**Product**
A filter fan for control cabinets that also keeps radio noise from passing through its wall opening.

**Who needs it and why**
Panel builders cool drives and controllers with filtered room air. An ordinary fan opening leaks radio noise. They want one unit that goes in quickly and can be serviced from outside.

**Volume and cost**
- 10,000 a year
- Factory cost: 75 euros at most

**Fits into**
- Square cut-out, 292 x 292 mm, in steel sheet 1 to 4 mm thick
- Wall painted on both faces; only the cut edge is bare
- Supply 230 V, 50 Hz, behind a 6 A fuse; cable 5 to 9 mm across, wires up to 2.5 mm²

**Limits**
- Stands out from the wall by 15 mm at most
- Reaches 165 mm at most behind the wall's outer face
- Mass 5 kg at most, so that one person can fit it

**Performance**
- 450 m³/h blowing freely, 350 m³/h with an exhaust filter on the cabinet
- Input 100 W at most at 50 Hz
- Continuous duty in room air up to 50 °C
- Coarse dust filtering, class G3
- At least 20 dB of shielding at 200 MHz

**Protection**
- IP54 from the room, IP20 inside the cabinet
- Protection class I; plastics to UL 94 V-0
- Inside the cabinet, moving parts stay out of reach under a 50 N push

**Fitting and service**
- Fitted from the room side without tools or screws; removable only from inside the cabinet
- Filter changed from the room side without tools
- Access to the filter opens with a pull of 10 to 30 N

# The design

**What the hole in the wall demands**

The cut-out must hold the unit, seal it and earth its shield, on sheet from 1 to 4 mm. Paint leaves only the cut edge for electrical contact. Airflow sets the fan: 450 m³/h is 0.125 m³/s.

The 15 mm limit outside puts the filter behind the wall. Blades 16 mm deep and a 12 mm mat already make 28 mm. So a tray 30 mm deep passes through the cut-out, with a shield on its back and the fan behind that. Only a thin front stays outside.

**One large fan**

A 245 mm impeller on a 98 mm hub leaves π/4 × (0.245² − 0.098²) = 0.0396 m², so air passes at 3.2 m/s. Two 130 mm impellers with 60 mm hubs would fit side by side, but leave 0.021 m² and 6 m/s, with 3.6 times the velocity pressure. Four would match the large one but need four motors, which the cost aim rules out.

The motor is a bought external-rotor type with ball bearings and a thermal switch, 92 mm across and 52 mm long. The hub slides 23.5 mm over it. With the hub in front of the motor, the unit would reach 148.5 + 23.5 = 172 mm behind the wall and miss the 165 mm limit. Terminals and capacitor sit in a cup behind the motor, where no air passes.

**A housing that carries heat and earth**

The housing is die-cast aluminium A380: a duct with 3 mm walls, two flanges, and four struts to the motor seat. It takes heat from the motor and gives one earthed body. Zinc would cast as well, but duct and flanges are about 420 cm³. At 4 g/cm³ more, that adds 1.7 kg and takes a 3.85 kg unit past 5 kg.

The bore widens by 1° of draft toward the inlet. The gap at the vane tips is therefore 2.4 to 2.8 mm. Two slides form the outside of the duct. Fourteen M4 threads are cut afterwards, and the contact seats are masked from the powder coat.

**Gripping sheet from 1 to 4 mm**

The seal is a soft foam bead, 5 mm high in a 2 mm groove, so it stands 3 mm proud of the collar. One fixed latch for 4 mm sheet, with its shoulder 4.5 mm behind the collar, would leave a 1 mm sheet 3.5 mm away from the collar. The bead would not touch it.

So each of four wings has four tongues, with shoulders at 2.1, 2.9, 3.7 and 4.5 mm. On any sheet in the range, one of them holds the collar 0.5 to 1.3 mm from the wall, which squeezes the bead by 50 to 34%. A harder push can catch a longer tongue on some sheets, up to 60% where the collar stops.

A tongue is 2 mm thick, bends over at least 23 mm and overlaps the edge by 1.4 mm. With 0.3 mm off centre, its strain going in is 1.5 × 2 × 1.7 / 23² = 1.0%, which PC-ABS takes. A heel before each shoulder bears on the cut edge and keeps the loaded tongue from splaying. The tongues can be pressed in only from inside the cabinet.

**Contact on the bare edge**

A conductive gasket on the wall's face would land on paint. Instead, strips of 0.15 mm stainless spring steel wrap the tray. Their sprung fingers stand 1 mm proud of the cut-out on each side and press on its edge. Bare stainless needs no plating, which serves the cost aim.

The strips are spot welded to a 0.5 mm stainless screen across the airway. Its 5 mm square holes at 6 mm pitch leave 25/36 = 69% open within the field. The latch tongues must come through the top and bottom strips, in 16 notches about 12 mm square. These are the shield's largest openings.

The fan's four screws clamp steel limiters, screen and housing metal on metal, so creeping plastic cannot loosen the joint.

**Keeping water and dust out**

Thirteen blades rise inward at 50° and shed splashes to the front. Water that passes them runs down the mat into a gutter outside the mat's seat. The tray's bottom wall falls 9° toward the room, to three drains 36 mm wide and 1.5 mm deep.

The polyester fleece mat laps a closed rim by 6 mm. The grille presses the rim about 2 mm into it, to keep air from passing round the edge.

**Changing the mat**

A lift-off grille would be a loose part to drop. This one tips forward 35° on two pins, and lugs on its stays stop it against the side bands. Two sprung detents hold it shut. The mat then lifts out between the frame's bars. The lattice and screen behind it still keep fingers from the impeller.

**Processes at 10,000 a year**

- Base, front frame, grille, guard and terminal cover are injection moulded in PC-ABS V0. The volume pays for the moulds, and the latches, hinge and detents come with them at no assembly cost. They need draft and a clear pull; the base also needs two slides under its wings.
- The impeller is moulded in PA6-GF30 V0. Its vanes leave gaps between them along the axis, so the mould opens straight.
- The screen is turret punched with cluster tools, which saves a large blanking die. The strips come from progressive dies that share one section.
- The bead is foamed in a closed mould, and the mat is cut with a steel-rule die.
- Motor, 2.5 µF capacitor, spring terminals, M16 gland, limiters, sealing labels and screws are bought.

**Order of assembly**

1. Screw the motor to the housing and the impeller to the rotor; balance them.
2. Fit and wire capacitor, terminals and earth screw. Close the cover and screw on the guard.
3. Weld strips to screen. Glue bead and labels to the base, then screw on the shield.
4. Join base and fan from inside the tray, with one-way screws through the limiters.
5. Lay in the mat. Fit the grille to the frame and clip both into the base.

**Check against the brief**

- *Cut-out and sheet:* met. The tray's centring ribs measure 291.5 mm from top to bottom, the strips' flat webs 290 mm and the fan flanges 284 mm. On 4 mm sheet the last tongue has 0.5 mm to spare before the collar stops.
- *Outside the wall:* met, 9.3 mm over the badge seat at the loosest latch position, with the grille shut.
- *Behind the wall:* met, 30 + 0.5 + 104.5 + 13.5 = 148.5 mm to the end of the gland.
- *Mass:* met. The planned mass is 3.85 kg; a sum of the pieces comes nearer 4.2 kg.
- *Airflow:* to be tested. Estimates are 515 m³/h free and 390 m³/h with an exhaust filter.
- *Input:* to be tested. The rating is 80 W, but the impeller may load the motor to about 89 W. That is under 100 W but would overload the motor, so before release the vanes must be set flatter or a motor rated for this load chosen.
- *50 °C, continuous:* to be tested. The motor seat should run about 30 K over the air, so the capacitor beside it is a 100 °C type.
- *G3:* met by the grade of fleece.
- *Shielding:* to be tested. One 12 mm notch gives 20 log(750/12) = 36 dB at 200 MHz; sixteen take off about 12 dB, leaving 24 for the notches alone, before the screen's holes. The total with the holes is still to be worked out; if it falls below 20 dB, the notches or the mesh must become smaller. At 1 GHz only about 10 dB would remain.
- *IP54:* to be tested. The collar bows between the wings, so the squeeze at mid-side is estimated at 28% new and 23% after creep.
- *IP20:* met at rest; the guard's ring gaps are below 8 mm, against the 12.5 mm sphere of IP20.
- *50 N push:* to be tested. The guard's sleeve meets the struts after 0.4 mm.
- *Class I and V-0:* the housing has its own earth screw, and the five PC-ABS mouldings and the impeller are V-0 grades. Foam, fleece and bought plastic parts still need proof of V-0. Earth continuity and insulation are to be tested on every unit.
- *Supply and cable:* met. The gland takes 4.5 to 10 mm, the terminals 2.5 mm².
- *Fitting and removal:* met; the latches need no tool and are reached only from inside. With the mat out, though, a screwdriver can reach the fan's four screws from the room, and undoing ordinary ones would drop the fan into a live cabinet. These four are therefore one-way screws, which a screwdriver can tighten but not undo; a failed fan then means a new unit or drilling them out. Whether that suits the buyer has still to be asked.
- *Mat change:* met without tools. The opening pull is estimated at 17 to 27 N and is to be tested.
- *Cost:* not costed, so the 75 euros are not shown to be kept; parts, moulds and labour have to be added up first. One bought motor, moulded latches, bare stainless strips and the punched screen serve it.

Two further weak spots remain. The grille's cheeks may yield at about 15 N if it is forced past its stop, though the lugs should cam free first. The force that frees them must be worked out before release; if it exceeds 15 N, the lugs need a smaller lap or the cheeks more thickness. Noise has not been worked out.

design.py (build123d, millimetres) builds the pieces and their assembly, and ends with product, the parts list, where each made piece names the folder of its shop programs. Its other words: bodies: what moves as one, the first standing still; joins: how the copies of a body hold; joints: a tree, each at 0 in the pose drawn; after: joints that move first; holds_by: the pair that keeps a setting, or hand, or load; flexible: thin and springy; stops: copies that meet at the end of a range; followers: pushed along until they touch; order: each copy with the way it comes from, and how far; show: about six seconds of the product at work; stands: false if it is held, hung or bolted down; mounted: what a wall, door or bench holds; part_of: the larger machine; limbs: a latch, tab or flap that bends as part of its piece; yearly: how many are made in a year; spec: the ratings, loads, sizes and flows of such a product; turn: leaves its place by turning; tools: tool points with their payload; harnesses: wires and cables with their ends, holds and runs, cut to length. Part 1 of 2:

FILE: design.py
"""Snap-in EMC filter fan for a control cabinet, 230 V.

Pieces are built along their own Z, the fan's axis, with the front toward +Z and Y upward.
In the filter section z = 0 is the back of the collar; in the fan it is the back of the housing.
"""
from math import asin, degrees, hypot, radians, tan

from build123d import *


# Mouldings
wall, play = 2, 0.15
draft, slight = 1, 0.5  # slight: where faces slide past each other

# Front frame
front, front_t, corner, edge_r = 320, 6.5, 6, 1.5
back = front_t - wall  # back of the face plates
seam_mid, seam_end, seam_gap = 139, 124.5, 0.6  # half widths at the curved joint
seam_y = 147  # beyond it the joint runs straight, so that the grille swings clear
seam_r = (seam_y**2 + (seam_mid - seam_end) ** 2) / (2 * (seam_mid - seam_end))
grooves, groove_span, groove_w, groove_d = 57, 277, 2.5, 0.4
skirt_x, skirt_l, skirt_t, rest_x = 142.2, 279, 1.4, 150
bar_in, bar_out, bar_z, bar_l, bar_end = 132.5, 136.5, -3, 255, 11  # the bars are angles, stiff against the detents
hook_ys, hook_w, hook_z, barb, hook_play = (-80, 110), 14, -24.2, 2, 0.2

# Grille
blades, blade_pitch, blade_y = 13, 21, -124  # blade_y: lower edge of the lowest
blade_slope, blade_land, blade_foot, blade_z = 50, 1, 1.5, -9.5
shut_off = 0.9  # clear height between blades, for a straight pull
rail_y, cheek_t = 139.5, 1.5  # rail_y: inner edge of the rails
spine_x, spine_t, spine_z, rail_rib_y = 45, 1.4, -12.5, 155  # ribs behind the blades and the top rail
badge_w, badge_h, badge_y, badge_rim, badge_rise, badge_sink = 33, 12, 152, 1.5, 1.5, 1
pin_d, pin_l, pivot_in = 3.6, 4, 3.1  # pivot_in: from the face and from the lower edge
pivot_y, pivot_z = pivot_in - front / 2, front_t - pivot_in
opening, stay_r, stay_t, stay_root, stay_z = 35, (41, 49), 4.4, -100, -27.5  # the stays' lugs stop it on the side bands
lug_in, lug_out, lug_ramp = 128, (131.5, 132.7), 2.1  # a lug laps the band by 1.5; forced, it cams past, and its long ramp clicks it back
lug_foot, lug_crest = -0.4, 1  # depths behind the band at which its cam begins and ends
pad_x, pad_t, pad_z = 108, 0.3, 2.5  # pads behind the lower rail
detent_x, detent_w, detent_t, detent_bump = 114, 16, 1.6, 1.3  # near the ends of the top bar, where it is stiff

# Base
cutout = 292  # trade cut-out for 320 mm filter fans
tray_w, tray_d = 288, 30
tray_h, lean = 277, 9  # at the floor; top and bottom lean, for the wings to fold and water to run out
rest, drain_w, drain_d = 0.5, 36, 1  # gap between collar and front; drains across the lower collar
collar, collar_t, collar_rim, channel_d = 307, back - rest, 1.1, 2
airway_d, rib_pitch, rib_t, sprue_pad, screen_boss, screen_pilot = 260, 42, 2, 8, 6.5, 2.3
wing_x, tongue_w, tongue_pitch, tongue_t, tongue_z = 84, 10, 16, 2, -27.5
root_y, knee_y, knee_z, reach_y, ramp_z = 142.4, 144.5, -14, 147.4, -5.2  # a tongue's back: under the shield as far as the knee
heel_y, heel_l, heel_t = 146.2, 1.1, 1.2  # the heel before its shoulder presses on the cut edge, so that it can't splay
tongue_gaps = (2.1, 2.9, 3.7, 4.5)  # on any wall of 1 to 4, one holds the gasket 34 to 50% squeezed
tongue_xs = [wing_x + k * tongue_pitch for k in range(len(tongue_gaps))]
guides, guide_pitch, guide_t, guide_l, tab_w = 5, 32, 1.4, 5, 20  # centring ribs; tabs behind the pivots
gasket, gasket_w, gasket_t, gasket_r = collar - 2 * collar_rim - 0.4, 4, 5, 7
groove_in = gasket / 2 - gasket_w - 0.2
label_l, label_w, label_t, label_sink, label_at = 26, 10, 0.1, 0.3, -1.5  # they seal the windows under the catches

# Filter mat, cut to pass between the side bands
mat_h, mat_end, mat_bulge, mat_r = 264, 246, 21, 700
mat_t = 12
mat_z, mat_lap, mat_bite = blade_z - mat_t, 6, 2  # it laps the rim of its seat, which the blades press into it

# Shield
screen, screen_t, clear_tapping, jig_d, jig_pitch, jig_y = 283, 0.5, 3.4, 2.5, 120, 137.5  # jig: holes for the welding pins
mesh, mesh_pitch, tile, field_r = 5, 6, 2, 126  # square holes in tiles of 2 x 2
screen_fix = 2 * rib_pitch  # four screws hold it to the lattice, so that it can't buzz
strip_t, strip_r, strip_foot, web_y = 0.15, 0.9, 11, 144.8
fingers, finger_pitch, finger_slit, slit_z = 36, 8, 2.5, 23  # behind the front's lip
finger_lean, tail_l, tail_lean = 20, 1.6, 25
crest_y, crest_z = cutout / 2 + 1, tray_d - 1.7  # the crests stand 1 proud of the cut-out
strip_l, end_foot = fingers * finger_pitch - finger_slit, 2 * (web_y - strip_foot) - 1
notch_w, notch_z = tongue_w + 2, tray_d + knee_z - 0.5  # only the tongues' heads come through the end strips
ear_l, ear_z = 8, (1.5, 21)  # ears close the corners

# Fan housing and guard
fan_l, flange, inlet_flange_t, outlet_flange_t, inlet_corner, outlet_corner = 104.5, 284, 3, 4.2, 3, 5
duct_r, cast_wall, flare_r, inlet_r = 127, 3, 14, 6
fan_z, throat_z = -tray_d - screen_t - fan_l, outlet_flange_t + flare_r
cup_r, rim_z, floor_z, seat_z = 50, 13.5, 37, 40  # terminal cup and motor seat
struts, strut_w, strut_h, root_r = 4, 4.5, 16, 0.6
fix_pitch, gusset_w, gusset_h, post_h = 210, 10, 7.5, 7.5
limiter_d, limiter_l, limiter_head, limiter_t = 7, 3, 12, 1  # the fan's screws clamp the screen through these, and no plastic
boss_d, core_d, clear_m4 = 8.5, 3, 4.5
tap_d, tap_l, drill_l = 3.3, 7.5, 9  # blind M4
guard, guard_t = 283, 3
socket_d, socket_hole = 10, 4.8  # room round the coated posts and M4 screws (ISO 273 coarse) for the guard's shrinkage
rings, ring_pitch, ring_w, spokes, spoke_w, grid_h = 9, 9.7, 2, 12, 4, 6

# Motor and impeller
motor_d, motor_l, stator_l, motor_pcd, lead_d, register_d = 92, 52, 10, 58, 12, 16
hub_d, hub_h, hub_t = 98, 26, 2.5  # the rest of the rotor lies bare in the air
impeller_d, vanes, vane_span, vane_root_t, vane_tip_t = 245, 7, 44, 3, 2
vane_rise = (1.5, 8, 13, 17, 19.5)  # from the trailing to the leading edge; about 28 W at 2550 rpm
pockets, pocket_r, pocket_wall, pocket_h = 14, (37, 46), 1.2, 3  # for balancing putty
impeller_z = seat_z + motor_l + hub_t - hub_h
spring_washer_d, spring_washer_t = 10.2, 0.9  # NF E 25-511 M4

# In the terminal cup
mount_z, ear_t, washer_t, ring_lug_t = 30, 2, 0.8, 0.8  # mount_z: top of the bosses
terminal_y, terminal_size, terminal_ear, pole_pitch, entry_pitch = -31, (29, 18, 18), 19, 7, 4.2
capacitor_y, capacitor_size = 28, (32, 28, 18)
terminal_fix = [(-terminal_ear, terminal_y), (terminal_ear, terminal_y)]
capacitor_fix, earth_fix, cover_fix = (22, 32), (-31, -6), [(-44, 0), (44, 0)]
gland_at, gland_hole, locknut_af, locknut_t = (25, -3), 16.3, 22, 5  # M16 x 1.5, for cables of 4.5 to 10

UP = (Align.CENTER, Align.CENTER, Align.MIN)
DOWN = (Align.CENTER, Align.CENTER, Align.MAX)


def slope(angle):
    return tan(radians(angle))


def corners(pitch):
    return [(sx * pitch / 2, sy * pitch / 2) for sx in (-1, 1) for sy in (-1, 1)]


def motor_fix():
    return PolarLocations(motor_pcd / 2, 4, 45)


def facing(z0, z1):
    """The plane at z0 that looks toward z1."""
    return Plane((0, 0, z0), x_dir=(1, 0, 0), z_dir=(0, 0, z1 - z0))


def prism(points, x0, x1):
    """A section of (y, z) points, drawn out from x0 to x1."""
    with BuildPart() as p:
        with BuildSketch(Plane.YZ.offset(x0)):
            with BuildLine():
                Polyline(points, close=True)
            make_face()
        extrude(amount=abs(x1 - x0), dir=(x1 - x0, 0, 0))
    return p.part


def leaf(points, x, width):
    """A section of (y, z) points, drawn out to both sides of x, with draft toward the back."""
    z0, z1 = max(z for y, z in points), min(z for y, z in points)
    with BuildPart() as p:
        with BuildSketch(facing(z0, z1)):
            with Locations((x, 0)):
                Rectangle(width, 2 * front)
        extrude(amount=z0 - z1, taper=slight + 0.1)
        add(prism(points, x - width, x + width), mode=Mode.INTERSECT)
    return p.part


def plate(size, clip, z0, z1):
    """A square with clipped corners, drafted from z0 toward z1."""
    with BuildPart() as p:
        with BuildSketch(facing(z0, z1)) as s:
            Rectangle(size, size)
            chamfer(s.vertices(), clip)
        extrude(amount=abs(z1 - z0), taper=draft)
    return p.part


def peg(d, z0, z1, taper=2):
    """A round boss or core, d across at z0 and drafted toward z1."""
    with BuildPart() as p:
        with Locations(facing(z0, z1)):
            Cone(d / 2, d / 2 - abs(z1 - z0) * slope(taper), abs(z1 - z0), align=UP)
    return p.part


def lens(inset, z0, z1):
    """The room between the side bands, less inset a side at z0, and drafted toward z1."""
    with BuildPart() as p:
        with Locations((0, 0, (z0 + z1) / 2)):
            Box(front, front + 10, abs(z1 - z0))
        for side in (-1, 1):
            with Locations(Location((side * (seam_mid - seam_r), 0, 0), (0, 0, 90))):
                add(peg(2 * (seam_r - inset), z0, z1, slight), mode=Mode.INTERSECT)
        with BuildSketch(facing(z0, z1)):
            Rectangle(2 * (seam_end - inset), front + 10)
        extrude(amount=abs(z1 - z0), taper=slight)
    return p.part


def on_seam(ys):
    """Places on both curved joints at these heights, with Y pointing outward."""
    return [Rot(0, 0, turn) * Pos(seam_mid - seam_r, 0) * Rot(0, 0, side * degrees(asin(y / seam_r)) - 90) * Pos(0, seam_r)
            for y in ys for turn, side in ((0, 1), (180, -1))]


def front_shell():
    """The face and its lip, which frame and grille share."""
    with BuildPart() as p:
        add(plate(front, corner, 0, front_t))
        fillet(p.faces().sort_by(Axis.Z)[-1].edges(), edge_r)
        add(plate(front - 2 * wall + 0.2, corner - 1, 0, back), mode=Mode.SUBTRACT)
    return p.part


def make_frame():
    seat_r, bar_mid = pin_d / 2 + play, (bar_in + bar_out) / 2
    with BuildPart() as p:
        add(front_shell())
        # Skirt, which centres the frame in the tray, and the ribs that carry the bars
        with BuildSketch(facing(back, blade_z)):
            with GridLocations(2 * skirt_x - skirt_t, 0, 2, 1):
                Rectangle(skirt_t, skirt_l)
            with GridLocations(0, 2 * bar_mid, 1, 2):
                Rectangle(2 * skirt_x - skirt_t, skirt_t)
        extrude(amount=back - blade_z, taper=slight)
        with Locations(on_seam((-bar_in, bar_in))):
            add(leaf([(-0.5, back), (wall, back), (wall - 0.2, blade_z), (-0.5, blade_z)], 0, bar_end))
        # Hooks beside the mat; a finger in the opening presses them outward to free the frame
        hook = [(-0.5, back), (wall, back), (wall - 0.4, hook_z - 3.3), (0.3, hook_z - 3.3), (-barb, hook_z - 0.6), (-barb, hook_z), (-0.5, hook_z)]
        with Locations(on_seam(hook_ys)):
            add(leaf(hook, 0, hook_w))
        # Seats for the pivots, open to the back
        y0, y1, z, x = pivot_y - pin_d / 2, -collar / 2 - 0.3, pivot_z - 0.8, seam_end + pin_l + wall
        add(prism([(y0, z), (y1, z), (y1, back), (y0, back)], -x, x))
        with BuildSketch(Plane.YZ):
            with Locations((pivot_y, pivot_z - pin_d)):
                SlotCenterToCenter(2 * pin_d, 2 * seat_r, rotation=90)
        extrude(amount=seam_end + pin_l + seam_gap, both=True, mode=Mode.SUBTRACT)
        add(lens(0, front_t, hook_z), mode=Mode.SUBTRACT)
        # Two bars behind the grille
        bar = [(bar_in, blade_z), (bar_out, blade_z), (bar_out - 0.1, bar_z - 1), (bar_out - 0.5, bar_z), (bar_mid + 0.1, bar_z), (bar_mid, blade_z + wall), (bar_in + 0.05, blade_z + wall)]
        with PolarLocations(0, 2):
            add(prism(bar, -bar_l / 2, bar_l / 2))
        # Ribs that rest on the collar
        with BuildSketch(facing(back, collar_t)):
            with GridLocations(2 * rest_x, 0, 2, 1):
                Rectangle(wall / 2, 2 * rest_x)
        extrude(amount=rest)
        # Ribbing of the side bands
        with BuildSketch(Plane.YZ):
            with Locations((0, front_t)), GridLocations(groove_span / (grooves - 1), 0, grooves, 1):
                Polygon((-groove_w / 2, 0), (0, -groove_d), (groove_w / 2, 0), (0, groove_d))
        extrude(amount=front / 2, both=True, mode=Mode.SUBTRACT)
    return p.part


def louvre_slots():
    """For each slot from the sill upward: the lower blade's front edge and crest, and the foot of the blade above."""
    feet = [(blade_y + k * blade_pitch, front_t - blade_foot) for k in range(blades)]
    lows = [-rail_y] + [y + blade_land for y, z in feet]
    tops = [y - shut_off for y, z in feet] + [rail_y - wall]
    slots = []
    for low, top, foot in zip(lows, tops, feet + [(rail_y, back)]):
        top = min(top, low + (front_t - blade_z) * slope(blade_slope))
        slots.append((low, (top, front_t - (top - low) / slope(blade_slope)), foot))
    return slots


def louvre_pockets():
    """The room in front of the blades and the room behind them, each drafted its own way at the cheeks."""
    slots, deep, end = louvre_slots(), stay_z, rail_y + 3
    rise = blade_foot * slope(blade_slope) + blade_land  # a blade's thickness, measured upright
    line = [(-end, deep), (-end, back), (-rail_y + wall * slope(blade_slope) - rise, back)]
    for low, (y, z), foot in slots:
        line += [(y - rise, z), (y, z), foot]
    with BuildPart() as ahead:
        add([prism([(low, front_t), crest, foot, (foot[0], front_t)], -front / 2, front / 2) for low, crest, foot in slots])
        add(lens(seam_gap + cheek_t, front_t, deep), mode=Mode.INTERSECT)
    with BuildPart() as behind:
        add(prism(line + [(end, back), (end, deep)], -front / 2, front / 2))
        add(lens(seam_gap + cheek_t + 0.2, deep, front_t), mode=Mode.INTERSECT)
    return ahead.part, behind.part


def stay_lug(depth):
    """Section of the lug on a stay, from its tip to this depth behind the side band when the grille is open."""
    near, far = stay_r
    points = [(near, -stay_t), (far, -stay_t), (far, -depth), (near, -depth)]
    return [tuple(Vector(pivot_y, pivot_z) + Vector(r, back - pivot_z + h).rotate(Axis.Z, -opening))[:2] for r, h in points]


def cheek_outline():
    """Rear edge of the grille's cheeks, notched for the frame's bars and drawn out into a stay at the foot."""
    end, notch, z = rail_y + 0.8, bar_in - 0.6, bar_z + 0.5
    top = [(notch - 0.2, blade_z), (notch, z), (end - 0.2, z), (end, back)]
    return [(-y, z) for y, z in reversed(top)] + stay_lug(lug_foot)[:3] + [(stay_root, blade_z)] + top


def make_grille():
    outline = lens(seam_gap - (front_t - stay_z) * slope(slight), stay_z, front_t)
    with BuildPart() as p:
        add(front_shell())
        # The lower edge is a bead, rounded about the pivots so that it swings clear of collar and cabinet
        add(prism([(-front, 0), (0, 0), (0, back), (pivot_y, back), (pivot_y, front_t), (-front, front_t)], -front, front), mode=Mode.SUBTRACT)
        with BuildSketch(Plane.YZ):
            with Locations((pivot_y, pivot_z)):
                Circle(pivot_in)
                Rectangle(pivot_in, pivot_in, align=(Align.MAX, Align.MIN), mode=Mode.INTERSECT)
                Rectangle(wall, pivot_in, align=Align.MIN)
        extrude(amount=front / 2, both=True)
        # Rails and cheeks, cut to the curve of the side bands; a rib stiffens the top rail, by which the grille is pulled
        with BuildSketch(Plane.XY.offset(back)):
            with Locations((0, rail_rib_y)):
                Rectangle(front, spine_t)
        extrude(amount=-back, taper=draft)
        add(prism(cheek_outline(), -front / 2, front / 2))
        add(outline, mode=Mode.INTERSECT)
        # Blades, tied together from behind by two spines that also hold the mat
        ahead, behind = louvre_pockets()
        add(behind, mode=Mode.SUBTRACT)
        end, z = bar_in, front_t - blade_foot / 2
        add([leaf([(-end, z), (4 - end, spine_z), (end - 4, spine_z), (end, z)], x, spine_t) for x in (-spine_x, spine_x)])
        add(ahead, mode=Mode.SUBTRACT)
        # Pads at the ends of the lower rail, deeper under the sill, lead the pivots' load into the cheeks
        section = [(pivot_y, back + 1), (pivot_y, back - pad_t), (-rail_y - 1.5, back - pad_t), (-rail_y - 0.9, pad_z), (3 - rail_y, pad_z), (-rail_y, back + 1)]
        add([prism(section, side * pad_x, side * front / 2) & outline for side in (-1, 1)])
        # Badge seat, and the pad behind it that stops the grille on the collar
        with BuildSketch(Plane.XY.offset(front_t)):
            with Locations((0, badge_y)):
                Rectangle(badge_w, badge_h)
        extrude(amount=badge_rise, taper=3)
        with BuildSketch(Plane.XY.offset(front_t + badge_rise), Plane.XY.offset(back)) as seat:
            with Locations((0, badge_y)):
                Rectangle(badge_w - 2 * badge_rim, badge_h - 2 * badge_rim)
        pad, pocket = seat.sketch.faces().sort_by(Axis.Z)
        extrude(pad, amount=collar_t - back, taper=10)
        extrude(pocket, amount=-badge_rise - badge_sink, taper=3, mode=Mode.SUBTRACT)
        # Notches in the top blade's crest, through which the mould reaches the detents
        low, tip = bar_out - detent_bump, blade_z - 3.5
        with GridLocations(2 * detent_x, 0, 2, 1):
            add(leaf([(low - 0.5, back), (rail_y, back), (rail_y, bar_z), (low - 0.4, bar_z)], 0, detent_w + wall), mode=Mode.SUBTRACT)
        with BuildPart():
            # Pivot pin, and the stay's lug
            with Locations(Location((seam_end, pivot_y, pivot_z), (0, 90, 0))):
                Cylinder(pin_d / 2, 2 * pin_l)
            for depth, ramp in ((lug_foot, lug_ramp), (lug_crest, 0), (stay_t, lug_ramp)):
                with BuildSketch(Plane(Location((0, pivot_y, pivot_z), (-opening, 0, 0))).offset(back - pivot_z - depth)):
                    Polygon((lug_in, stay_r[0]), *[(x - ramp, r) for x, r in zip(lug_out, stay_r)], (lug_in, stay_r[1]), align=None)
            loft(ruled=True)
            # Detent, whose bump clicks behind the frame's top bar: 50 degrees to hold, 30 to close
            add(leaf([(rail_y, back), (bar_out + 0.15, blade_z + 0.1), (low, blade_z - 1.1), (low, blade_z - 1.3), (bar_out + 0.1, tip),
                      (bar_out + 1, tip), (rail_y + detent_t, back)], detent_x, detent_w))
            mirror(about=Plane.YZ)
    return p.part


def end_wall(z):
    """Height of the tray's top."""
    return tray_h / 2 + (z + tray_d) * slope(lean)


def tray(inset):
    """The tray's outside, or the room that lies so far inside it."""
    z0 = inset - tray_d
    y0, y1 = end_wall(z0) - inset, end_wall(collar_t) - inset
    with BuildPart() as p:
        with BuildSketch(Plane.XY.offset(z0)):
            Rectangle(tray_w - 2 * inset, front)
        extrude(amount=collar_t - z0, taper=-draft)
        add(prism([(-y0, z0), (y0, z0), (y1, collar_t), (-y1, collar_t)], -front, front), mode=Mode.INTERSECT)
    return p.part


def mat_outline(inset=0):
    """Corners of the mat, each with its radius."""
    x, y = mat_end / 2 - inset, mat_h / 2 - inset
    side = [(x, -y, 3), (x + mat_bulge, 0, mat_r), (x, y, 3)]
    return side + [(-x, -y, r) for x, y, r in side]


def barrel(inset, z0, z1, taper=0):
    """The mat's outline, less inset a side at z0, and drafted toward z1."""
    points = mat_outline(inset)
    with BuildPart() as p:
        with BuildSketch(facing(z0, z1)) as s:
            Polygon([(x, y) for x, y, r in points], align=None)
            for x, y, r in points:
                fillet(s.vertices().sort_by_distance((x, y, 0))[0], r)
        extrude(amount=abs(z1 - z0), taper=taper)
    return p.part


def tongue_tip(gap):
    """Shoulder and heel of a snap tongue."""
    return [(reach_y, -gap), (heel_y, -gap), (heel_y - 0.1, heel_l - gap), (end_wall(0) - 1, heel_l - gap)]


def wing_room():
    """The room under a wing's tongues and over its flat; it widens toward the corner, for the slide that forms it."""
    start, sink = wing_x - tongue_w / 2 - 1, (tongue_xs[-1] - wing_x + tongue_w) / 2 * slope(slight)
    heel = heel_y - heel_t - sink
    with BuildPart() as under:
        with BuildSketch(Plane.YZ.offset(start)):
            Polygon((end_wall(tongue_z) - wall, tongue_z), (root_y - tongue_t - sink, tongue_z), (knee_y - tongue_t - sink, knee_z), (heel, heel_l - tongue_gaps[-1]),
                    (heel, 0), (end_wall(0) - wall, 0), align=None)
        extrude(amount=collar / 2 + 10 - start, dir=(1, slope(slight), 0))
    with BuildPart() as over:
        with BuildSketch(Plane.XZ.offset(-groove_in - 0.1)):
            Polygon((start, -1), (collar, -1), (collar, (collar - start) * slope(slight)), (start, 0), align=None)
        extrude(amount=groove_in - end_wall(0))
    return under.part, over.part


def catch_window():
    """The opening through the floor that forms a catch's ledge."""
    with BuildPart() as p:
        with BuildSketch(Plane.XY.offset(-tray_d)):
            with Locations((0, label_at)):
                Rectangle(hook_w + 1, 2.6)
        extrude(amount=tray_d + hook_z + hook_play, taper=draft)
    return p.part


def screen_pin():
    return peg(screen_pilot + 0.1, -tray_d, mat_z - 1.5, slight)


def make_base():
    floor = wall - tray_d
    with BuildPart() as p:
        # Tray, and the collar with its groove for the gasket and its drains
        add(tray(0))
        with BuildPart():
            add(plate(collar, corner - 1, 0, collar_t))
            add(plate(collar - 2 * collar_rim, corner - 2, 0, channel_d), mode=Mode.SUBTRACT)
            add(plate(2 * groove_in, corner - 3.5, channel_d, 0))
            add(plate(2 * (groove_in - collar_rim), corner - 4, 0, channel_d), mode=Mode.SUBTRACT)
        add(tray(wall), mode=Mode.SUBTRACT)
        with Locations((0, -collar / 2, collar_t)), GridLocations(2 * rib_pitch, 0, 3, 1):
            Box(drain_w, 2 * rib_pitch, 2 * drain_d, mode=Mode.SUBTRACT)
        with BuildPart(mode=Mode.SUBTRACT):
            add(barrel(mat_lap + rib_t / 2, -tray_d, 0))
            Cylinder(airway_d / 2, front, mode=Mode.INTERSECT)
        # Lattice: three ribs each way run to the walls, where they centre the mat; an inner square leaves the corners open to the airway
        with BuildPart():
            with BuildSketch(Plane.XY.offset(-tray_d)):
                with PolarLocations(0, 2, 0, 180), GridLocations(0, rib_pitch, 1, 3):
                    Rectangle(front, rib_t)
                with PolarLocations(2 * rib_pitch, 4):
                    Rectangle(rib_t, 4 * rib_pitch + rib_t)
            extrude(amount=tray_d + blade_z - 1, taper=draft)
            add(barrel(-1, blade_z, mat_z, 3), mode=Mode.SUBTRACT)
            add(tray(0), mode=Mode.INTERSECT)
        add(peg(sprue_pad, -tray_d, floor))
        # Closed rim on which the mat seals; outside it a gutter runs down to the drains
        with BuildPart():
            add(barrel(mat_lap, -tray_d, mat_z + mat_bite, draft))
            add(barrel(mat_lap + rib_t, mat_z + mat_bite, -tray_d, draft), mode=Mode.SUBTRACT)
        # Bosses for the screen's screws, and pads for the fan's limiters
        with Locations(corners(screen_fix)):
            add(peg(screen_boss, -tray_d, mat_z, draft))
            add(screen_pin(), mode=Mode.SUBTRACT)
        with Locations(corners(fix_pitch)):
            add(peg(limiter_head + 1, floor, limiter_l - tray_d))
            Hole(limiter_d / 2 + 2 * play)
        # Catches for the frame's hooks
        with BuildSketch(Plane.XY.offset(floor)):
            with Locations(on_seam(hook_ys)), Locations((0, -2.7)):
                Rectangle(hook_w + 2 * wall + 1, 4.5)
        extrude(amount=mat_z - floor, taper=draft)
        with Locations(on_seam(hook_ys)):
            add(catch_window(), mode=Mode.SUBTRACT)
            with Locations((0, label_at, -tray_d)):
                Box(label_l + 1, label_w + 1, 2 * label_sink, mode=Mode.SUBTRACT)
        # Snap wings at the corners: their tongues are shorter toward the corner, with a flat on the collar before their tips
        under, over = wing_room()
        with BuildPart():
            for x, gap in zip(tongue_xs, tongue_gaps):
                line = [(end_wall(-tray_d) - 1, -tray_d), (root_y - 0.2, -tray_d), (root_y, tongue_z), (knee_y, knee_z), (reach_y - 0.1, ramp_z)]
                add(leaf(line + tongue_tip(gap), x, tongue_w))
            y0, y1, reach = end_wall(0) - 1, groove_in - 0.5, tongue_w / 2 + 1
            add(prism([(y0, 0), (y1, 0), (y1, channel_d), (y0, channel_d)], wing_x - reach, tongue_xs[-1] + reach))
            add(under, mode=Mode.SUBTRACT)
            mirror(about=Plane.YZ)
            mirror(about=Plane.XZ)
        with PolarLocations(0, 2):
            add([over, over.mirror(Plane.XZ)], mode=Mode.SUBTRACT)
        # Ribs that back the end strips; their heads, between the fingers, centre the tray in the cut-out and carry its weight
        guide = [(end_wall(-tray_d) - 1, -tray_d), (knee_y - 0.5, -tray_d), (knee_y, -guide_l - 1), (cutout / 2 - 0.35, -3), (cutout / 2 - 0.25, channel_d), (end_wall(0) - 1, channel_d)]
        with PolarLocations(0, 2), GridLocations(guide_pitch, 0, guides, 1):
            add(leaf(guide, 0, guide_t + 0.2))
        # Rebate for the feet of the contact strips
        with BuildSketch(Plane.XY.offset(-tray_d)):
            Rectangle(front, front)
            Rectangle(end_foot, end_foot, mode=Mode.SUBTRACT)
        extrude(amount=strip_t, mode=Mode.SUBTRACT)
        # Tabs that close the pivot seats from behind
        y0, y1, z = pivot_y - 0.8, collar_rim - collar / 2, pivot_z - pin_d / 2 - play
        with GridLocations(2 * seam_end + pin_l, 0, 2, 1):
            add(prism([(y0, 0), (y1, 0), (y1, z), (y0, z)], -tab_w / 2, tab_w / 2))
    return p.part


def make_gasket():
    """A domed bead, which pushes back less than a square one."""
    with BuildPart() as p:
        with BuildSketch():
            RectangleRounded(gasket, gasket, gasket_r)
            RectangleRounded(gasket - 2 * gasket_w, gasket - 2 * gasket_w, gasket_r - gasket_w, mode=Mode.SUBTRACT)
        extrude(amount=gasket_t)
        fillet(p.faces().sort_by(Axis.Z)[0].edges(), gasket_w / 2 - 0.2)
    return p.part


def make_mat():
    return barrel(0, 0, mat_t)


def screen_tiles():
    """They fill the airway, except under the screws."""
    pitch = tile * mesh_pitch
    steps = range(-field_r, field_r + 1, pitch)
    return [(x, y) for y in steps for x in steps if hypot(x, y) < field_r and (x, y) not in corners(screen_fix)]


def screen_holes():
    """Places of the round holes, by diameter."""
    jig = [(u * jig_pitch / 2, v * jig_y) for u in (-1, 1) for v in (-1, 1)]
    return {clear_m4: corners(fix_pitch), clear_tapping: corners(screen_fix), jig_d: jig + [(y, x) for x, y in jig]}


def make_screen():
    holes = [Wire.make_circle(d / 2, Plane((x, y, 0))) for d, places in screen_holes().items() for x, y in places]
    holes += [Wire.make_rect(mesh, mesh, Plane(Vector(x, y) + at.position)) for x, y in screen_tiles() for at in GridLocations(mesh_pitch, mesh_pitch, tile, tile)]
    with BuildPart() as p:
        extrude(Face(Wire.make_rect(screen, screen), holes), amount=screen_t, dir=(0, 0, 1), clean=False)
    return p.part


def strip_line():
    """Corners of a contact strip's middle line: foot, web, finger, tail."""
    crest, knee = Vector(crest_y, crest_z), Vector(web_y, crest_z - (crest_y - web_y) / slope(finger_lean))
    return [Vector(web_y - strip_foot, strip_t / 2), Vector(web_y, strip_t / 2), knee, crest, crest + Vector(0, tail_l).rotate(Axis.Z, tail_lean)]


def finger_slits():
    return [(k - fingers / 2) * finger_pitch for k in range(1, fingers)]


def make_side_strip():
    """Drawn free: the cabinet's cut edge presses the fingers in."""
    with BuildPart() as p:
        with BuildSketch(Plane.YZ):
            with BuildLine():
                FilletPolyline(strip_line(), radius=strip_r + strip_t / 2)
            trace(line_width=strip_t)
        extrude(amount=strip_l / 2, both=True)
        with BuildSketch(Plane.XZ):
            with Locations([(x, slit_z + tray_d / 2) for x in finger_slits()]):
                SlotOverall(tray_d, finger_slit, rotation=90)
        extrude(amount=front, both=True, mode=Mode.SUBTRACT)
        with Locations((0, jig_y, 0)), GridLocations(jig_pitch, 0, 2, 1):
            Hole(jig_d / 2, 1)
    return p.part


def make_end_strip():
    with BuildPart() as p:
        add(make_side_strip())
        # Notches for the tongues' heads, and for the feet of the side strips
        with BuildSketch(Plane.XZ):
            with Locations([(side * x, notch_z) for x in tongue_xs for side in (-1, 1)]):
                Rectangle(notch_w, tray_d, align=(Align.CENTER, Align.MIN))
            with GridLocations(end_foot + 2 * strip_foot, 0, 2, 1):
                Rectangle(2 * strip_foot, 2 * ear_z[0])
        extrude(amount=front, both=True, mode=Mode.SUBTRACT)
        # Ears, which lie inside the side strips
        x = web_y - strip_t
        with BuildSketch(Plane.XY.offset(ear_z[0])):
            with BuildLine():
                FilletPolyline((strip_l / 2 - 1, web_y), (x, web_y), (x, web_y - ear_l), radius=strip_r + strip_t / 2)
            trace(line_width=strip_t)
            mirror(about=Plane.YZ)
        extrude(amount=ear_z[1] - ear_z[0])
    return p.part


def duct_outside(grow=0):
    """The ring-shaped room round the duct, between the flanges, whose inner faces are drafted."""
    low, top, r0 = outlet_flange_t - grow, fan_l - inlet_flange_t + grow, duct_r - grow
    r1 = r0 + (top - inlet_r - throat_z) * slope(draft)
    widen = (front - r1) * slope(0.8)
    with BuildPart() as p:
        with BuildSketch(Plane.XZ):
            with BuildLine():
                flare = RadiusArc((r0 + flare_r, low), (r0, low + flare_r), flare_r)
                inlet = RadiusArc((r1, top - inlet_r), (r1 + inlet_r, top), inlet_r)
                Line(flare @ 1, inlet @ 0)
                Polyline(inlet @ 1, (front, top + widen), (front, low - widen), flare @ 0)
            make_face()
        revolve(axis=Axis.Z)
    return p.part


def cover_boss_core():
    return peg(5, seat_z, mount_z - 2)


def gusset_cores():
    """Pins in the inlet flange: a lead for each tapped hole, and a pocket that thins the gusset beside it."""
    with BuildPart() as p:
        with BuildSketch(facing(fan_l, 0)):
            with Locations(corners(fix_pitch)):
                Circle(core_d / 2)
            with GridLocations(fix_pitch - 28, fix_pitch, 2, 2):
                SlotOverall(16, 4)
        extrude(amount=4.5, taper=4)
    return p.part


def make_casting():
    """The fan housing as it leaves the die."""
    bore, mouth_z = duct_r - cast_wall, fan_l - inlet_flange_t - inlet_r
    with BuildPart() as p:
        # Duct between two flanges
        add(plate(flange + 0.5, outlet_corner, throat_z, 0))
        add(plate(flange + 0.5, inlet_corner, fan_l - throat_z, fan_l))
        add(peg(2 * (duct_r + inlet_r), throat_z, fan_l - throat_z, draft))
        add(duct_outside(), mode=Mode.SUBTRACT)
        # Gussets behind the inlet flange take the threads of the fan's screws; they run along the slides
        with BuildPart():
            with BuildSketch(Plane.YZ.offset(fix_pitch / 2 - 40)):
                with Locations((0, fan_l - (gusset_h + 1) / 2)), GridLocations(fix_pitch, 0, 2, 1):
                    Rectangle(gusset_w, gusset_h - 1)
            extrude(amount=45, taper=draft)
            mirror(about=Plane.YZ)
        with BuildSketch(Plane.XZ):
            with BuildLine():
                r = bore + (mouth_z - throat_z) * slope(draft)
                outlet = TangentArc((bore, throat_z), (bore + flare_r, 0), tangent=(slope(draft), -1))
                inlet = TangentArc((r, mouth_z), (r + inlet_r + 1, fan_l), tangent=(slope(draft), 1))
                Line(outlet @ 0, inlet @ 0)
                Polyline(inlet @ 1, (0, fan_l), (0, 0), outlet @ 1)
            make_face()
        revolve(axis=Axis.Z, mode=Mode.SUBTRACT)
        # Struts carry the terminal cup, whose floor is the motor's seat
        with BuildSketch(Plane.XY.offset(throat_z)):
            with PolarLocations((cup_r + bore) / 2, struts, 45):
                Rectangle(bore - cup_r + 4, strut_w)
        extrude(amount=strut_h, taper=2.5)
        add([peg(2 * cup_r, throat_z, z, 1.5) for z in (seat_z, rim_z)])
        add(peg(2 * (cup_r - cast_wall), rim_z, floor_z), mode=Mode.SUBTRACT)
        # Bosses, cored for tapping
        for places, z0, z1 in ((terminal_fix + [capacitor_fix, earth_fix], floor_z, mount_z), (cover_fix, floor_z, rim_z), (corners(fix_pitch), 0, -post_h)):
            with Locations(places):
                add(peg(boss_d + 2 * (z0 - z1) * slope(1.5), z0, z1, 1.5))
                add(peg(core_d, z1, z1 + tap_l), mode=Mode.SUBTRACT)
        with Locations(cover_fix):
            add(cover_boss_core(), mode=Mode.SUBTRACT)
        add(gusset_cores(), mode=Mode.SUBTRACT)
        fillet(p.edges().filter_by_position(Axis.Z, floor_z - 0.01, floor_z + 0.01), root_r)
        # Holes for the motor's leads and screws
        with Locations((0, 0, seat_z)):
            Hole(lead_d / 2 + 0.25, seat_z - floor_z)
            with motor_fix():
                Hole(clear_m4 / 2, seat_z - floor_z)
    return p.part


def tapped_holes():
    """Mouths of the M4 holes: through from the inlet, through the cup's floor, and blind."""
    return ([(x, y, fan_l) for x, y in corners(fix_pitch)], [(x, y, mount_z) for x, y in terminal_fix + [capacitor_fix, earth_fix]],
            [(x, y, rim_z) for x, y in cover_fix] + [(x, y, -post_h) for x, y in corners(fix_pitch)])


def make_housing():
    inlet, cup, blind = tapped_holes()
    with BuildPart() as p:
        add(make_casting())
        with Locations(inlet + cup):
            Hole(2, seat_z - mount_z)
        with Locations(blind):
            Cylinder(2, tap_l, align=UP, mode=Mode.SUBTRACT)
            Cylinder(tap_d / 2, drill_l, align=UP, mode=Mode.SUBTRACT)
            with Locations((0, 0, drill_l)):
                Cone(tap_d / 2, 0, 0.3 * tap_d, align=UP, mode=Mode.SUBTRACT)
    return p.part


def make_guard():
    hub = cup_r + 2
    rim = hub + (rings - 1) * ring_pitch
    with BuildPart() as p:
        add(plate(guard, outlet_corner, 0, -guard_t))
        Cylinder(rim, guard_t, align=DOWN, mode=Mode.SUBTRACT)
        # Rings, and a sleeve round the terminal cover that meets the struts when the guard is pushed
        with BuildSketch(Plane.XZ):
            with Locations([(hub + k * ring_pitch, -grid_h / 2) for k in range(rings)]):
                Trapezoid(ring_w, grid_h, 90 - draft, rotation=180)
            with Locations((hub, 0)):
                Trapezoid(ring_w, throat_z - 0.4, 90 - draft, align=(Align.CENTER, Align.MIN))
        revolve(axis=Axis.Z)
        with BuildSketch(facing(0, -grid_h)):
            with PolarLocations((hub + rim) / 2, spokes, 45):
                Rectangle(rim - hub, spoke_w)
        extrude(amount=grid_h, taper=draft)
        # Sockets over the housing's posts
        with Locations(corners(fix_pitch)):
            add(peg(socket_d + 2 * wall, -guard_t, -post_h - wall))
            add(peg(socket_d, 0, -post_h, 1.5), mode=Mode.SUBTRACT)
            Hole(socket_hole / 2)
    return p.part


def vane_sections(outline):
    """Radial sections of one vane, from its trailing to its leading edge; outline(z) gives the (r, z) points at that rise."""
    step = vane_span / (len(vane_rise) - 1)
    return [Face(Wire.make_polygon([(r, 0, h) for r, h in outline(z)])).rotate(Axis.Z, k * step) for k, z in enumerate(vane_rise)]


def make_impeller():
    root, tip, taper, roof = hub_d / 2 - 1.5, impeller_d / 2, (vane_root_t - vane_tip_t) / 2, hub_h - hub_t

    def outline(z):  # under each vane a heel drafts the hub the other way
        heel = [(hub_d / 2 + 0.2 + h * slope(0.7), h) for h in (0.5, z)]
        return [(root, 0.5), *heel, (tip, z + taper), (tip, z + taper + vane_tip_t), (root, z + vane_root_t)]

    with BuildPart() as vane:
        loft(vane_sections(outline))
    with BuildPart() as p:
        add(peg(hub_d, 0, hub_h, slight))
        fillet(p.faces().sort_by(Axis.Z)[-1].edges(), hub_t)
        with PolarLocations(0, vanes):
            add(vane.part)
        add(peg(motor_d + 1.6, 0, roof, draft), mode=Mode.SUBTRACT)
        # Register that centres the hub on the rotor
        with BuildSketch(Plane.XY.offset(roof)):
            Circle(register_d / 2 - 0.1)
            Circle(register_d / 2 - 1.6, mode=Mode.SUBTRACT)
        extrude(amount=-hub_t)
        # Pockets, in which it is balanced on its rotor
        inner, outer = pocket_r
        with BuildSketch(Plane.XY.offset(hub_h)):
            Circle(outer)
            Circle(outer - pocket_wall, mode=Mode.SUBTRACT)
            Circle(inner + pocket_wall)
            Circle(inner, mode=Mode.SUBTRACT)
            with PolarLocations((inner + outer) / 2, pockets):
                Rectangle(outer - inner - pocket_wall, pocket_wall)
        extrude(amount=pocket_h)
        add(peg(4, hub_h, hub_h + pocket_h, -draft))  # stub of the sprue
        with Locations((0, 0, hub_h)), motor_fix():
            Hole(clear_m4 / 2, hub_t)
    return p.part


def make_cover():
    lip = cup_r - cast_wall - 2 * play
    with BuildPart() as p:
        add(peg(2 * cup_r, 0, -wall))
        # Lip inside the cup, broken at the bosses
        with BuildSketch():
            Circle(lip)
            Circle(lip - 1.2, mode=Mode.SUBTRACT)
            Rectangle(2 * cup_r, boss_d + 3, mode=Mode.SUBTRACT)
        extrude(amount=2.5)
        with Locations(cover_fix):
            Hole(clear_m4 / 2)
        with Locations(gland_at):
            Hole(gland_hole / 2)
    return p.part


# Bought parts
def make_stator():
    with BuildPart() as p:
        Cylinder(motor_d / 2 - 2, stator_l, align=UP)
        Cylinder(34, motor_l - 13, align=UP)
        Cylinder(lead_d / 2, seat_z - floor_z + 1, align=DOWN)  # bush for the leads
        with motor_fix():
            Cylinder(2, 9, align=UP, mode=Mode.SUBTRACT)
        with Locations((0, 0, 3)):
            Cylinder(4.02, motor_l, align=UP, mode=Mode.SUBTRACT)
    return p.part


def make_rotor():
    with BuildPart() as p:
        with Locations((0, 0, stator_l + 1)):
            Cylinder(motor_d / 2, motor_l - stator_l - 1, align=UP)
        Cylinder(34.4, motor_l - 12.9, align=UP, mode=Mode.SUBTRACT)
        with Locations((0, 0, 3.1)):
            Cylinder(4, motor_l - 10, align=UP)  # shaft
        with Locations((0, 0, motor_l)):
            Hole(register_d / 2, 3)
            with motor_fix():
                Hole(2, 9)
    return p.part


def make_capacitor():
    w, d, h = capacitor_size
    with BuildPart() as p:
        with BuildSketch():
            with Locations((0, capacitor_y)):
                RectangleRounded(w, d, 1.5)
        extrude(amount=-h)
        with BuildSketch(Plane.XY.offset(mount_z - floor_z)):
            with Locations(capacitor_fix):
                with Locations((-2, 0)):
                    SlotOverall(13, 9)
                Circle(clear_m4 / 2, mode=Mode.SUBTRACT)
        extrude(amount=-ear_t)
    return p.part


def make_terminal():
    w, d, h = terminal_size
    with BuildPart() as p:
        with Locations((0, 0, floor_z - mount_z)):
            Box(w, d, h, align=DOWN)
        with BuildSketch():
            SlotOverall(2 * terminal_ear + 8, 8)
            with GridLocations(2 * terminal_ear, 0, 2, 1):
                Circle(clear_m4 / 2, mode=Mode.SUBTRACT)
        extrude(amount=-ear_t)
        with Locations(Plane.XZ.offset(-d / 2)), Locations((0, -entry_pitch)), GridLocations(pole_pitch, entry_pitch, 4, 3):
            Cylinder(1.6, 10, mode=Mode.SUBTRACT)  # two rows for the fan's wires, one for the supply
        with Locations((0, -2, floor_z - mount_z - h)), GridLocations(pole_pitch, 0, 4, 1):
            Box(4.5, 8, 3)  # release buttons
    return p.part


def make_screw(d, length, head_d, head_h, point, one_way=False):
    with BuildPart() as p:
        Cylinder(head_d / 2, head_h, align=UP)
        fillet(p.edges().sort_by(Axis.Z)[-1], head_h / 2)
        Cylinder(d / 2, length, align=DOWN)
        chamfer(p.edges().sort_by(Axis.Z)[0], point)
        if one_way:  # a slot with upright faces for tightening; turned back, the blade rides up the ramps
            floor = head_h - 1.2
            drive = prism([(-0.6, floor), (0.6, floor), (head_d / 2, head_h), (head_d / 2, head_h + 1), (-0.6, head_h + 1)], -0.2, head_d)
            with PolarLocations(0, 2):
                add(drive, mode=Mode.SUBTRACT)
        else:
            with Locations((0, 0, head_h)), PolarLocations(0, 2, 0, 180):
                Box(head_d / 2, 0.9, head_h, mode=Mode.SUBTRACT)
    return p.part


def make_lock_washer():
    with BuildPart() as p:
        Cylinder(4, washer_t, align=UP)
        Hole(2.15)
        with PolarLocations(4, 11):
            Box(1.8, 0.4, 2 * washer_t, mode=Mode.SUBTRACT)
    return p.part


def make_spring_washer():
    """Conical and ribbed; drawn pressed flat."""
    with BuildPart() as p:
        Cylinder(spring_washer_d / 2, spring_washer_t, align=UP)
        Hole(2.1)
    return p.part


def make_limiter():
    with BuildPart() as p:
        Cylinder(limiter_d / 2, limiter_l, align=UP)
        with Locations((0, 0, limiter_l)):
            Cylinder(limiter_head / 2, limiter_t, align=UP)
        Hole(clear_m4 / 2)
    return p.part


def make_label():
    with BuildPart() as p:
        Box(label_l, label_w, label_t, align=DOWN)
    return p.part


def make_gland():
    with BuildPart() as p:
        for z, h in ((0, 3.5), (5.5, 13.5)):
            with BuildSketch(Plane.XY.offset(z)):
                RegularPolygon(9.5, 6, major_radius=False)
            extrude(amount=h)
        with Locations((0, 0, -8)):
            Cylinder(8, 27, align=UP)
        with Locations((0, 0, 19)):
            Cone(9.5, 7.5, 6, align=UP)
        Hole(5)
    return p.part


def make_locknut():
    with BuildPart() as p:
        with BuildSketch():
            RegularPolygon(locknut_af / 2, 6, major_radius=False, rotation=30)
            Circle(8, mode=Mode.SUBTRACT)
        extrude(amount=locknut_t)
    return p.part

FILTER = Location(Plane((0, 0, front / 2), x_dir=(0, 1, 0), z_dir=(1, 0, 0)))
FAN = FILTER * Pos(0, 0, fan_z)
FLIP = Rot(180, 0, 0)

if __name__ == "__main__":
    m4x8, m4x10 = (make_screw(4, length, 8, 3.1, 0.45) for length in (8, 10))
    fan_screw = make_screw(4, 12, 8, 3.1, 0.45, one_way=True)
    tapping, lock_washer, spring_washer, limiter, label = make_screw(2.9, 6.5, 5.5, 2.4, 1.1), make_lock_washer(), make_spring_washer(), make_limiter(), make_label()
    side_strip, end_strip, limiter_z = make_side_strip(), make_end_strip(), limiter_l + limiter_t - tray_d
    assembly = Compound(children=[
        FILTER * make_base(),  # Base-1
        FILTER * Pos(0, 0, channel_d - gasket_t) * make_gasket(),  # Gasket-1
        *[FILTER * at * Pos(0, label_at, label_sink - tray_d) * label for at in on_seam(hook_ys)],  # Sealing label
        FILTER * make_frame(),  # Front frame-1
        FILTER * make_grille(),  # Grille-1
        FILTER * Pos(0, 0, mat_z) * make_mat(),  # Filter mat-1
        FILTER * Pos(0, 0, -tray_d - screen_t) * make_screen(),  # Screen-1
        *[FILTER * Rot(0, 0, a) * Pos(0, 0, -tray_d) * side_strip for a in (90, 270)],  # Side contact strip
        *[FILTER * Rot(0, 0, a) * Pos(0, 0, -tray_d) * end_strip for a in (0, 180)],  # End contact strip
        *[FILTER * Pos(x, y, -tray_d - screen_t) * FLIP * tapping for x, y in corners(screen_fix)],  # Screen screw
        FAN * make_housing(),  # Fan housing-1
        *[FILTER * Pos(x, y, -tray_d) * limiter for x, y in corners(fix_pitch)],  # Limiter
        *[FILTER * Pos(x, y, limiter_z) * spring_washer for x, y in corners(fix_pitch)],  # Fan washer
        *[FILTER * Pos(x, y, limiter_z + spring_washer_t) * fan_screw for x, y in corners(fix_pitch)],  # Fan screw
        FAN * Pos(0, 0, seat_z) * make_stator(),  # Motor stator-1
        FAN * Pos(0, 0, seat_z) * make_rotor(),  # Motor rotor-1
        *[FAN * at * Pos(0, 0, floor_z) * FLIP * lock_washer for at in motor_fix()],  # Motor lock washer
        *[FAN * at * Pos(0, 0, floor_z - washer_t) * FLIP * m4x10 for at in motor_fix()],  # Motor screw
        FAN * Pos(0, 0, impeller_z) * make_impeller(),  # Impeller-1
        *[FAN * at * Pos(0, 0, impeller_z + hub_h) * spring_washer for at in motor_fix()],  # Impeller washer
        *[FAN * at * Pos(0, 0, impeller_z + hub_h + spring_washer_t) * m4x10 for at in motor_fix()],  # Impeller screw
        FAN * make_guard(),  # Finger guard-1
        *[FAN * Pos(x, y, -post_h - wall) * FLIP * m4x8 for x, y in corners(fix_pitch)],  # Guard screw
        FAN * Pos(0, 0, floor_z) * make_capacitor(),  # Capacitor-1
        FAN * Pos(0, terminal_y, mount_z) * make_terminal(),  # Terminal block-1
        *[FAN * Pos(x, y, mount_z - ear_t) * FLIP * m4x8 for x, y in terminal_fix + [capacitor_fix]],  # Mounting screw
        FAN * Pos(*earth_fix, mount_z - ring_lug_t) * FLIP * lock_washer,  # Earth lock washer-1
        FAN * Pos(*earth_fix, mount_z - ring_lug_t - washer_t) * FLIP * m4x8,  # Earth screw-1
        FAN * Pos(0, 0, rim_z) * make_cover(),  # Terminal cover-1
        *[FAN * Pos(x, y, rim_z - wall) * FLIP * m4x8 for x, y in cover_fix],  # Cover screw
        FAN * Pos(*gland_at, rim_z - wall) * FLIP * make_gland(),  # Cable gland-1
        FAN * Pos(*gland_at, rim_z) * make_locknut(),  # Locknut-1
    ])

FRONT, REAR, ACROSS = [1, 0, 0], [-1, 0, 0], [0, 1, 0]
GREY, BLACK = "#d7d7d7 plastic", "#1c1c1e plastic"
WASHER = {"material": "spring steel", "finish": "zinc steel"}
MOTOR = "external-rotor induction motor 230 V 80 W 2550 rpm, anticlockwise seen on the rotor, ball bearings, thermal switch"


def in_filter(x, y, z):
    return [z, x, front / 2 + y]


def in_fan(x, y, z):
    return in_filter(x, y, fan_z + z)


def copies(name, count):
    return [f"{name}-{k + 1}" for k in range(count)]


def put(names, way, travel):
    return {"put": names, "from": way, "travel": travel}


def motor_threads(z0, z1):
    return [{"male": False, "d": 4, "pitch": 0.7, "from": [at.position.X, at.position.Y, z0], "to": [at.position.X, at.position.Y, z1]} for at in motor_fix()]


def pole(name, row=0):
    x = (("PE", "N", "Z", "L").index(name) - 1.5) * pole_pitch
    return {"on": "Terminal block-1", "by": "spring", "at": in_fan(x, terminal_y + terminal_size[1] / 2, mount_z - row * entry_pitch), "out": [0, 0, 1]}


def detent(name, x):
    return {"name": name, "of": "Grille-1", "box": [[x - detent_w / 2 - 0.5, bar_out - detent_bump - 0.05, blade_z - 4], [x + detent_w / 2 + 0.5, rail_y + wall, back - 0.2]],
            "at": in_filter(x, rail_y + detent_t / 2, back), "axis": ACROSS, "range": [0, 5.2]}


def wing(name, sx, sy):
    """The tongues' heads, which swing about the roots of their shanks."""
    xs = sorted((sx * (wing_x - tongue_w), sx * (tongue_xs[-1] + tongue_w)))
    ys = sorted((sy * end_wall(-0.5), sy * (reach_y + 1)))
    return {"name": name, "of": "Base-1", "box": [[xs[0], ys[0], knee_z + 4], [xs[1], ys[1], -0.8]],
            "at": in_filter(sum(xs) / 2, sy * (root_y - tongue_t / 2), tongue_z), "axis": [0, sy, 0], "range": [0, 3.6]}


pivot = in_filter(0, pivot_y, pivot_z)
side_strips, end_strips, labels = copies("Side contact strip", 2), copies("End contact strip", 2), copies("Sealing label", 4)
detents = [detent("left detent", -detent_x), detent("right detent", detent_x)]
wings = [wing(f"wing {k + 1}", sx, sy) for k, (sx, sy) in enumerate(corners(2))]

product = {
    "name": "EMC enclosure filter fan",
    "yearly": 10000,
    "pieces": {
        "Base": {"folder": "base", "material": "PC-ABS V0", "finish": GREY},
        "Gasket": {"folder": "gasket", "material": "foam", "finish": "dark grey foam"},  # soft polyurethane with a closed skin, 20 kPa at 25%
        "Front frame": {"folder": "frame", "material": "PC-ABS V0", "finish": GREY},
        "Grille": {"folder": "grille", "material": "PC-ABS V0", "finish": GREY},
        "Filter mat": {"folder": "mat", "material": "felt", "finish": "white felt"},  # G3 polyester fleece
        "Screen": {"folder": "screen", "material": "stainless steel 304", "finish": "stainless steel"},
        "Side contact strip": {"folder": "side_strip", "material": "stainless spring steel 301", "finish": "stainless steel", "flexible": True},
        "End contact strip": {"folder": "end_strip", "material": "stainless spring steel 301", "finish": "stainless steel", "flexible": True},
        "Fan housing": {"folder": "housing", "material": "aluminium A380", "finish": "#1c1c1e paint"},
        "Impeller": {"folder": "impeller", "material": "PA6-GF30 V0", "finish": BLACK},
        "Finger guard": {"folder": "guard", "material": "PC-ABS V0", "finish": BLACK},
        "Terminal cover": {"folder": "cover", "material": "PC-ABS V0", "finish": BLACK},
        "Motor stator": {"bought": MOTOR, "material": "steel", "finish": "aluminium", "grams": 800, "threads": motor_threads(0, 9)},
        "Motor rotor": {"bought": MOTOR, "material": "steel", "finish": "black paint", "grams": 500, "threads": motor_threads(motor_l, motor_l - 9)},
        "Capacitor": {"bought": "motor run capacitor 2.5 uF 450 V, IEC 60252 category 40/100/21, flying leads", "material": "PP", "finish": "black plastic", "grams": 22},
        "Terminal block": {"bought": "spring terminal block 4-pole 400 V 16 A 2.5 mm2", "material": "PA6", "finish": "grey plastic", "grams": 16},
        **{name: {"bought": "serrated lock washer DIN 6798 A M4", **WASHER, "grams": 0.2} for name in ("Earth lock washer", "Motor lock washer")},
        **{name: {"bought": "conical contact spring washer NF E 25-511 M4", **WASHER, "grams": 0.5} for name in ("Fan washer", "Impeller washer")},
        "Limiter": {"bought": "headed compression limiter for M4, 7 x 3", "material": "steel", "finish": "zinc steel", "grams": 1.3},
        "Sealing label": {"bought": "self-adhesive polyester label 26 x 10", "material": "PET", "finish": "white plastic", "grams": 0.04},
        "Cable gland": {"bought": "GLAND M16"},
        "Locknut": {"bought": "gland locknut M16 x 1.5", "material": "PA6", "finish": "grey plastic", "grams": 1.3,
                    "threads": [{"male": False, "d": 16, "pitch": 1.5, "from": [0, 0, 0], "to": [0, 0, locknut_t]}]},
        **{name: {"bought": "ISO7045 M4x8"} for name in ("Earth screw", "Guard screw", "Mounting screw", "Cover screw")},
        **{name: {"bought": "ISO7045 M4x10"} for name in ("Motor screw", "Impeller screw")},
        "Fan screw": {"bought": "one-way slotted pan head screw M4 x 12", "material": "steel", "finish": "zinc steel", "grams": 2.2,  # can't be undone from the room
                      "threads": [{"male": True, "d": 4, "pitch": 0.7, "from": [0, 0, 0], "to": [0, 0, -12]}]},
        "Screen screw": {"bought": "TAPPING 2.9x6.5"},
    },
    "bodies": {"housing": ["Base-1"], "grille": ["Grille-1"], "rotor": ["Motor rotor-1", "Impeller-1", *copies("Impeller washer", 4), *copies("Impeller screw", 4)]},
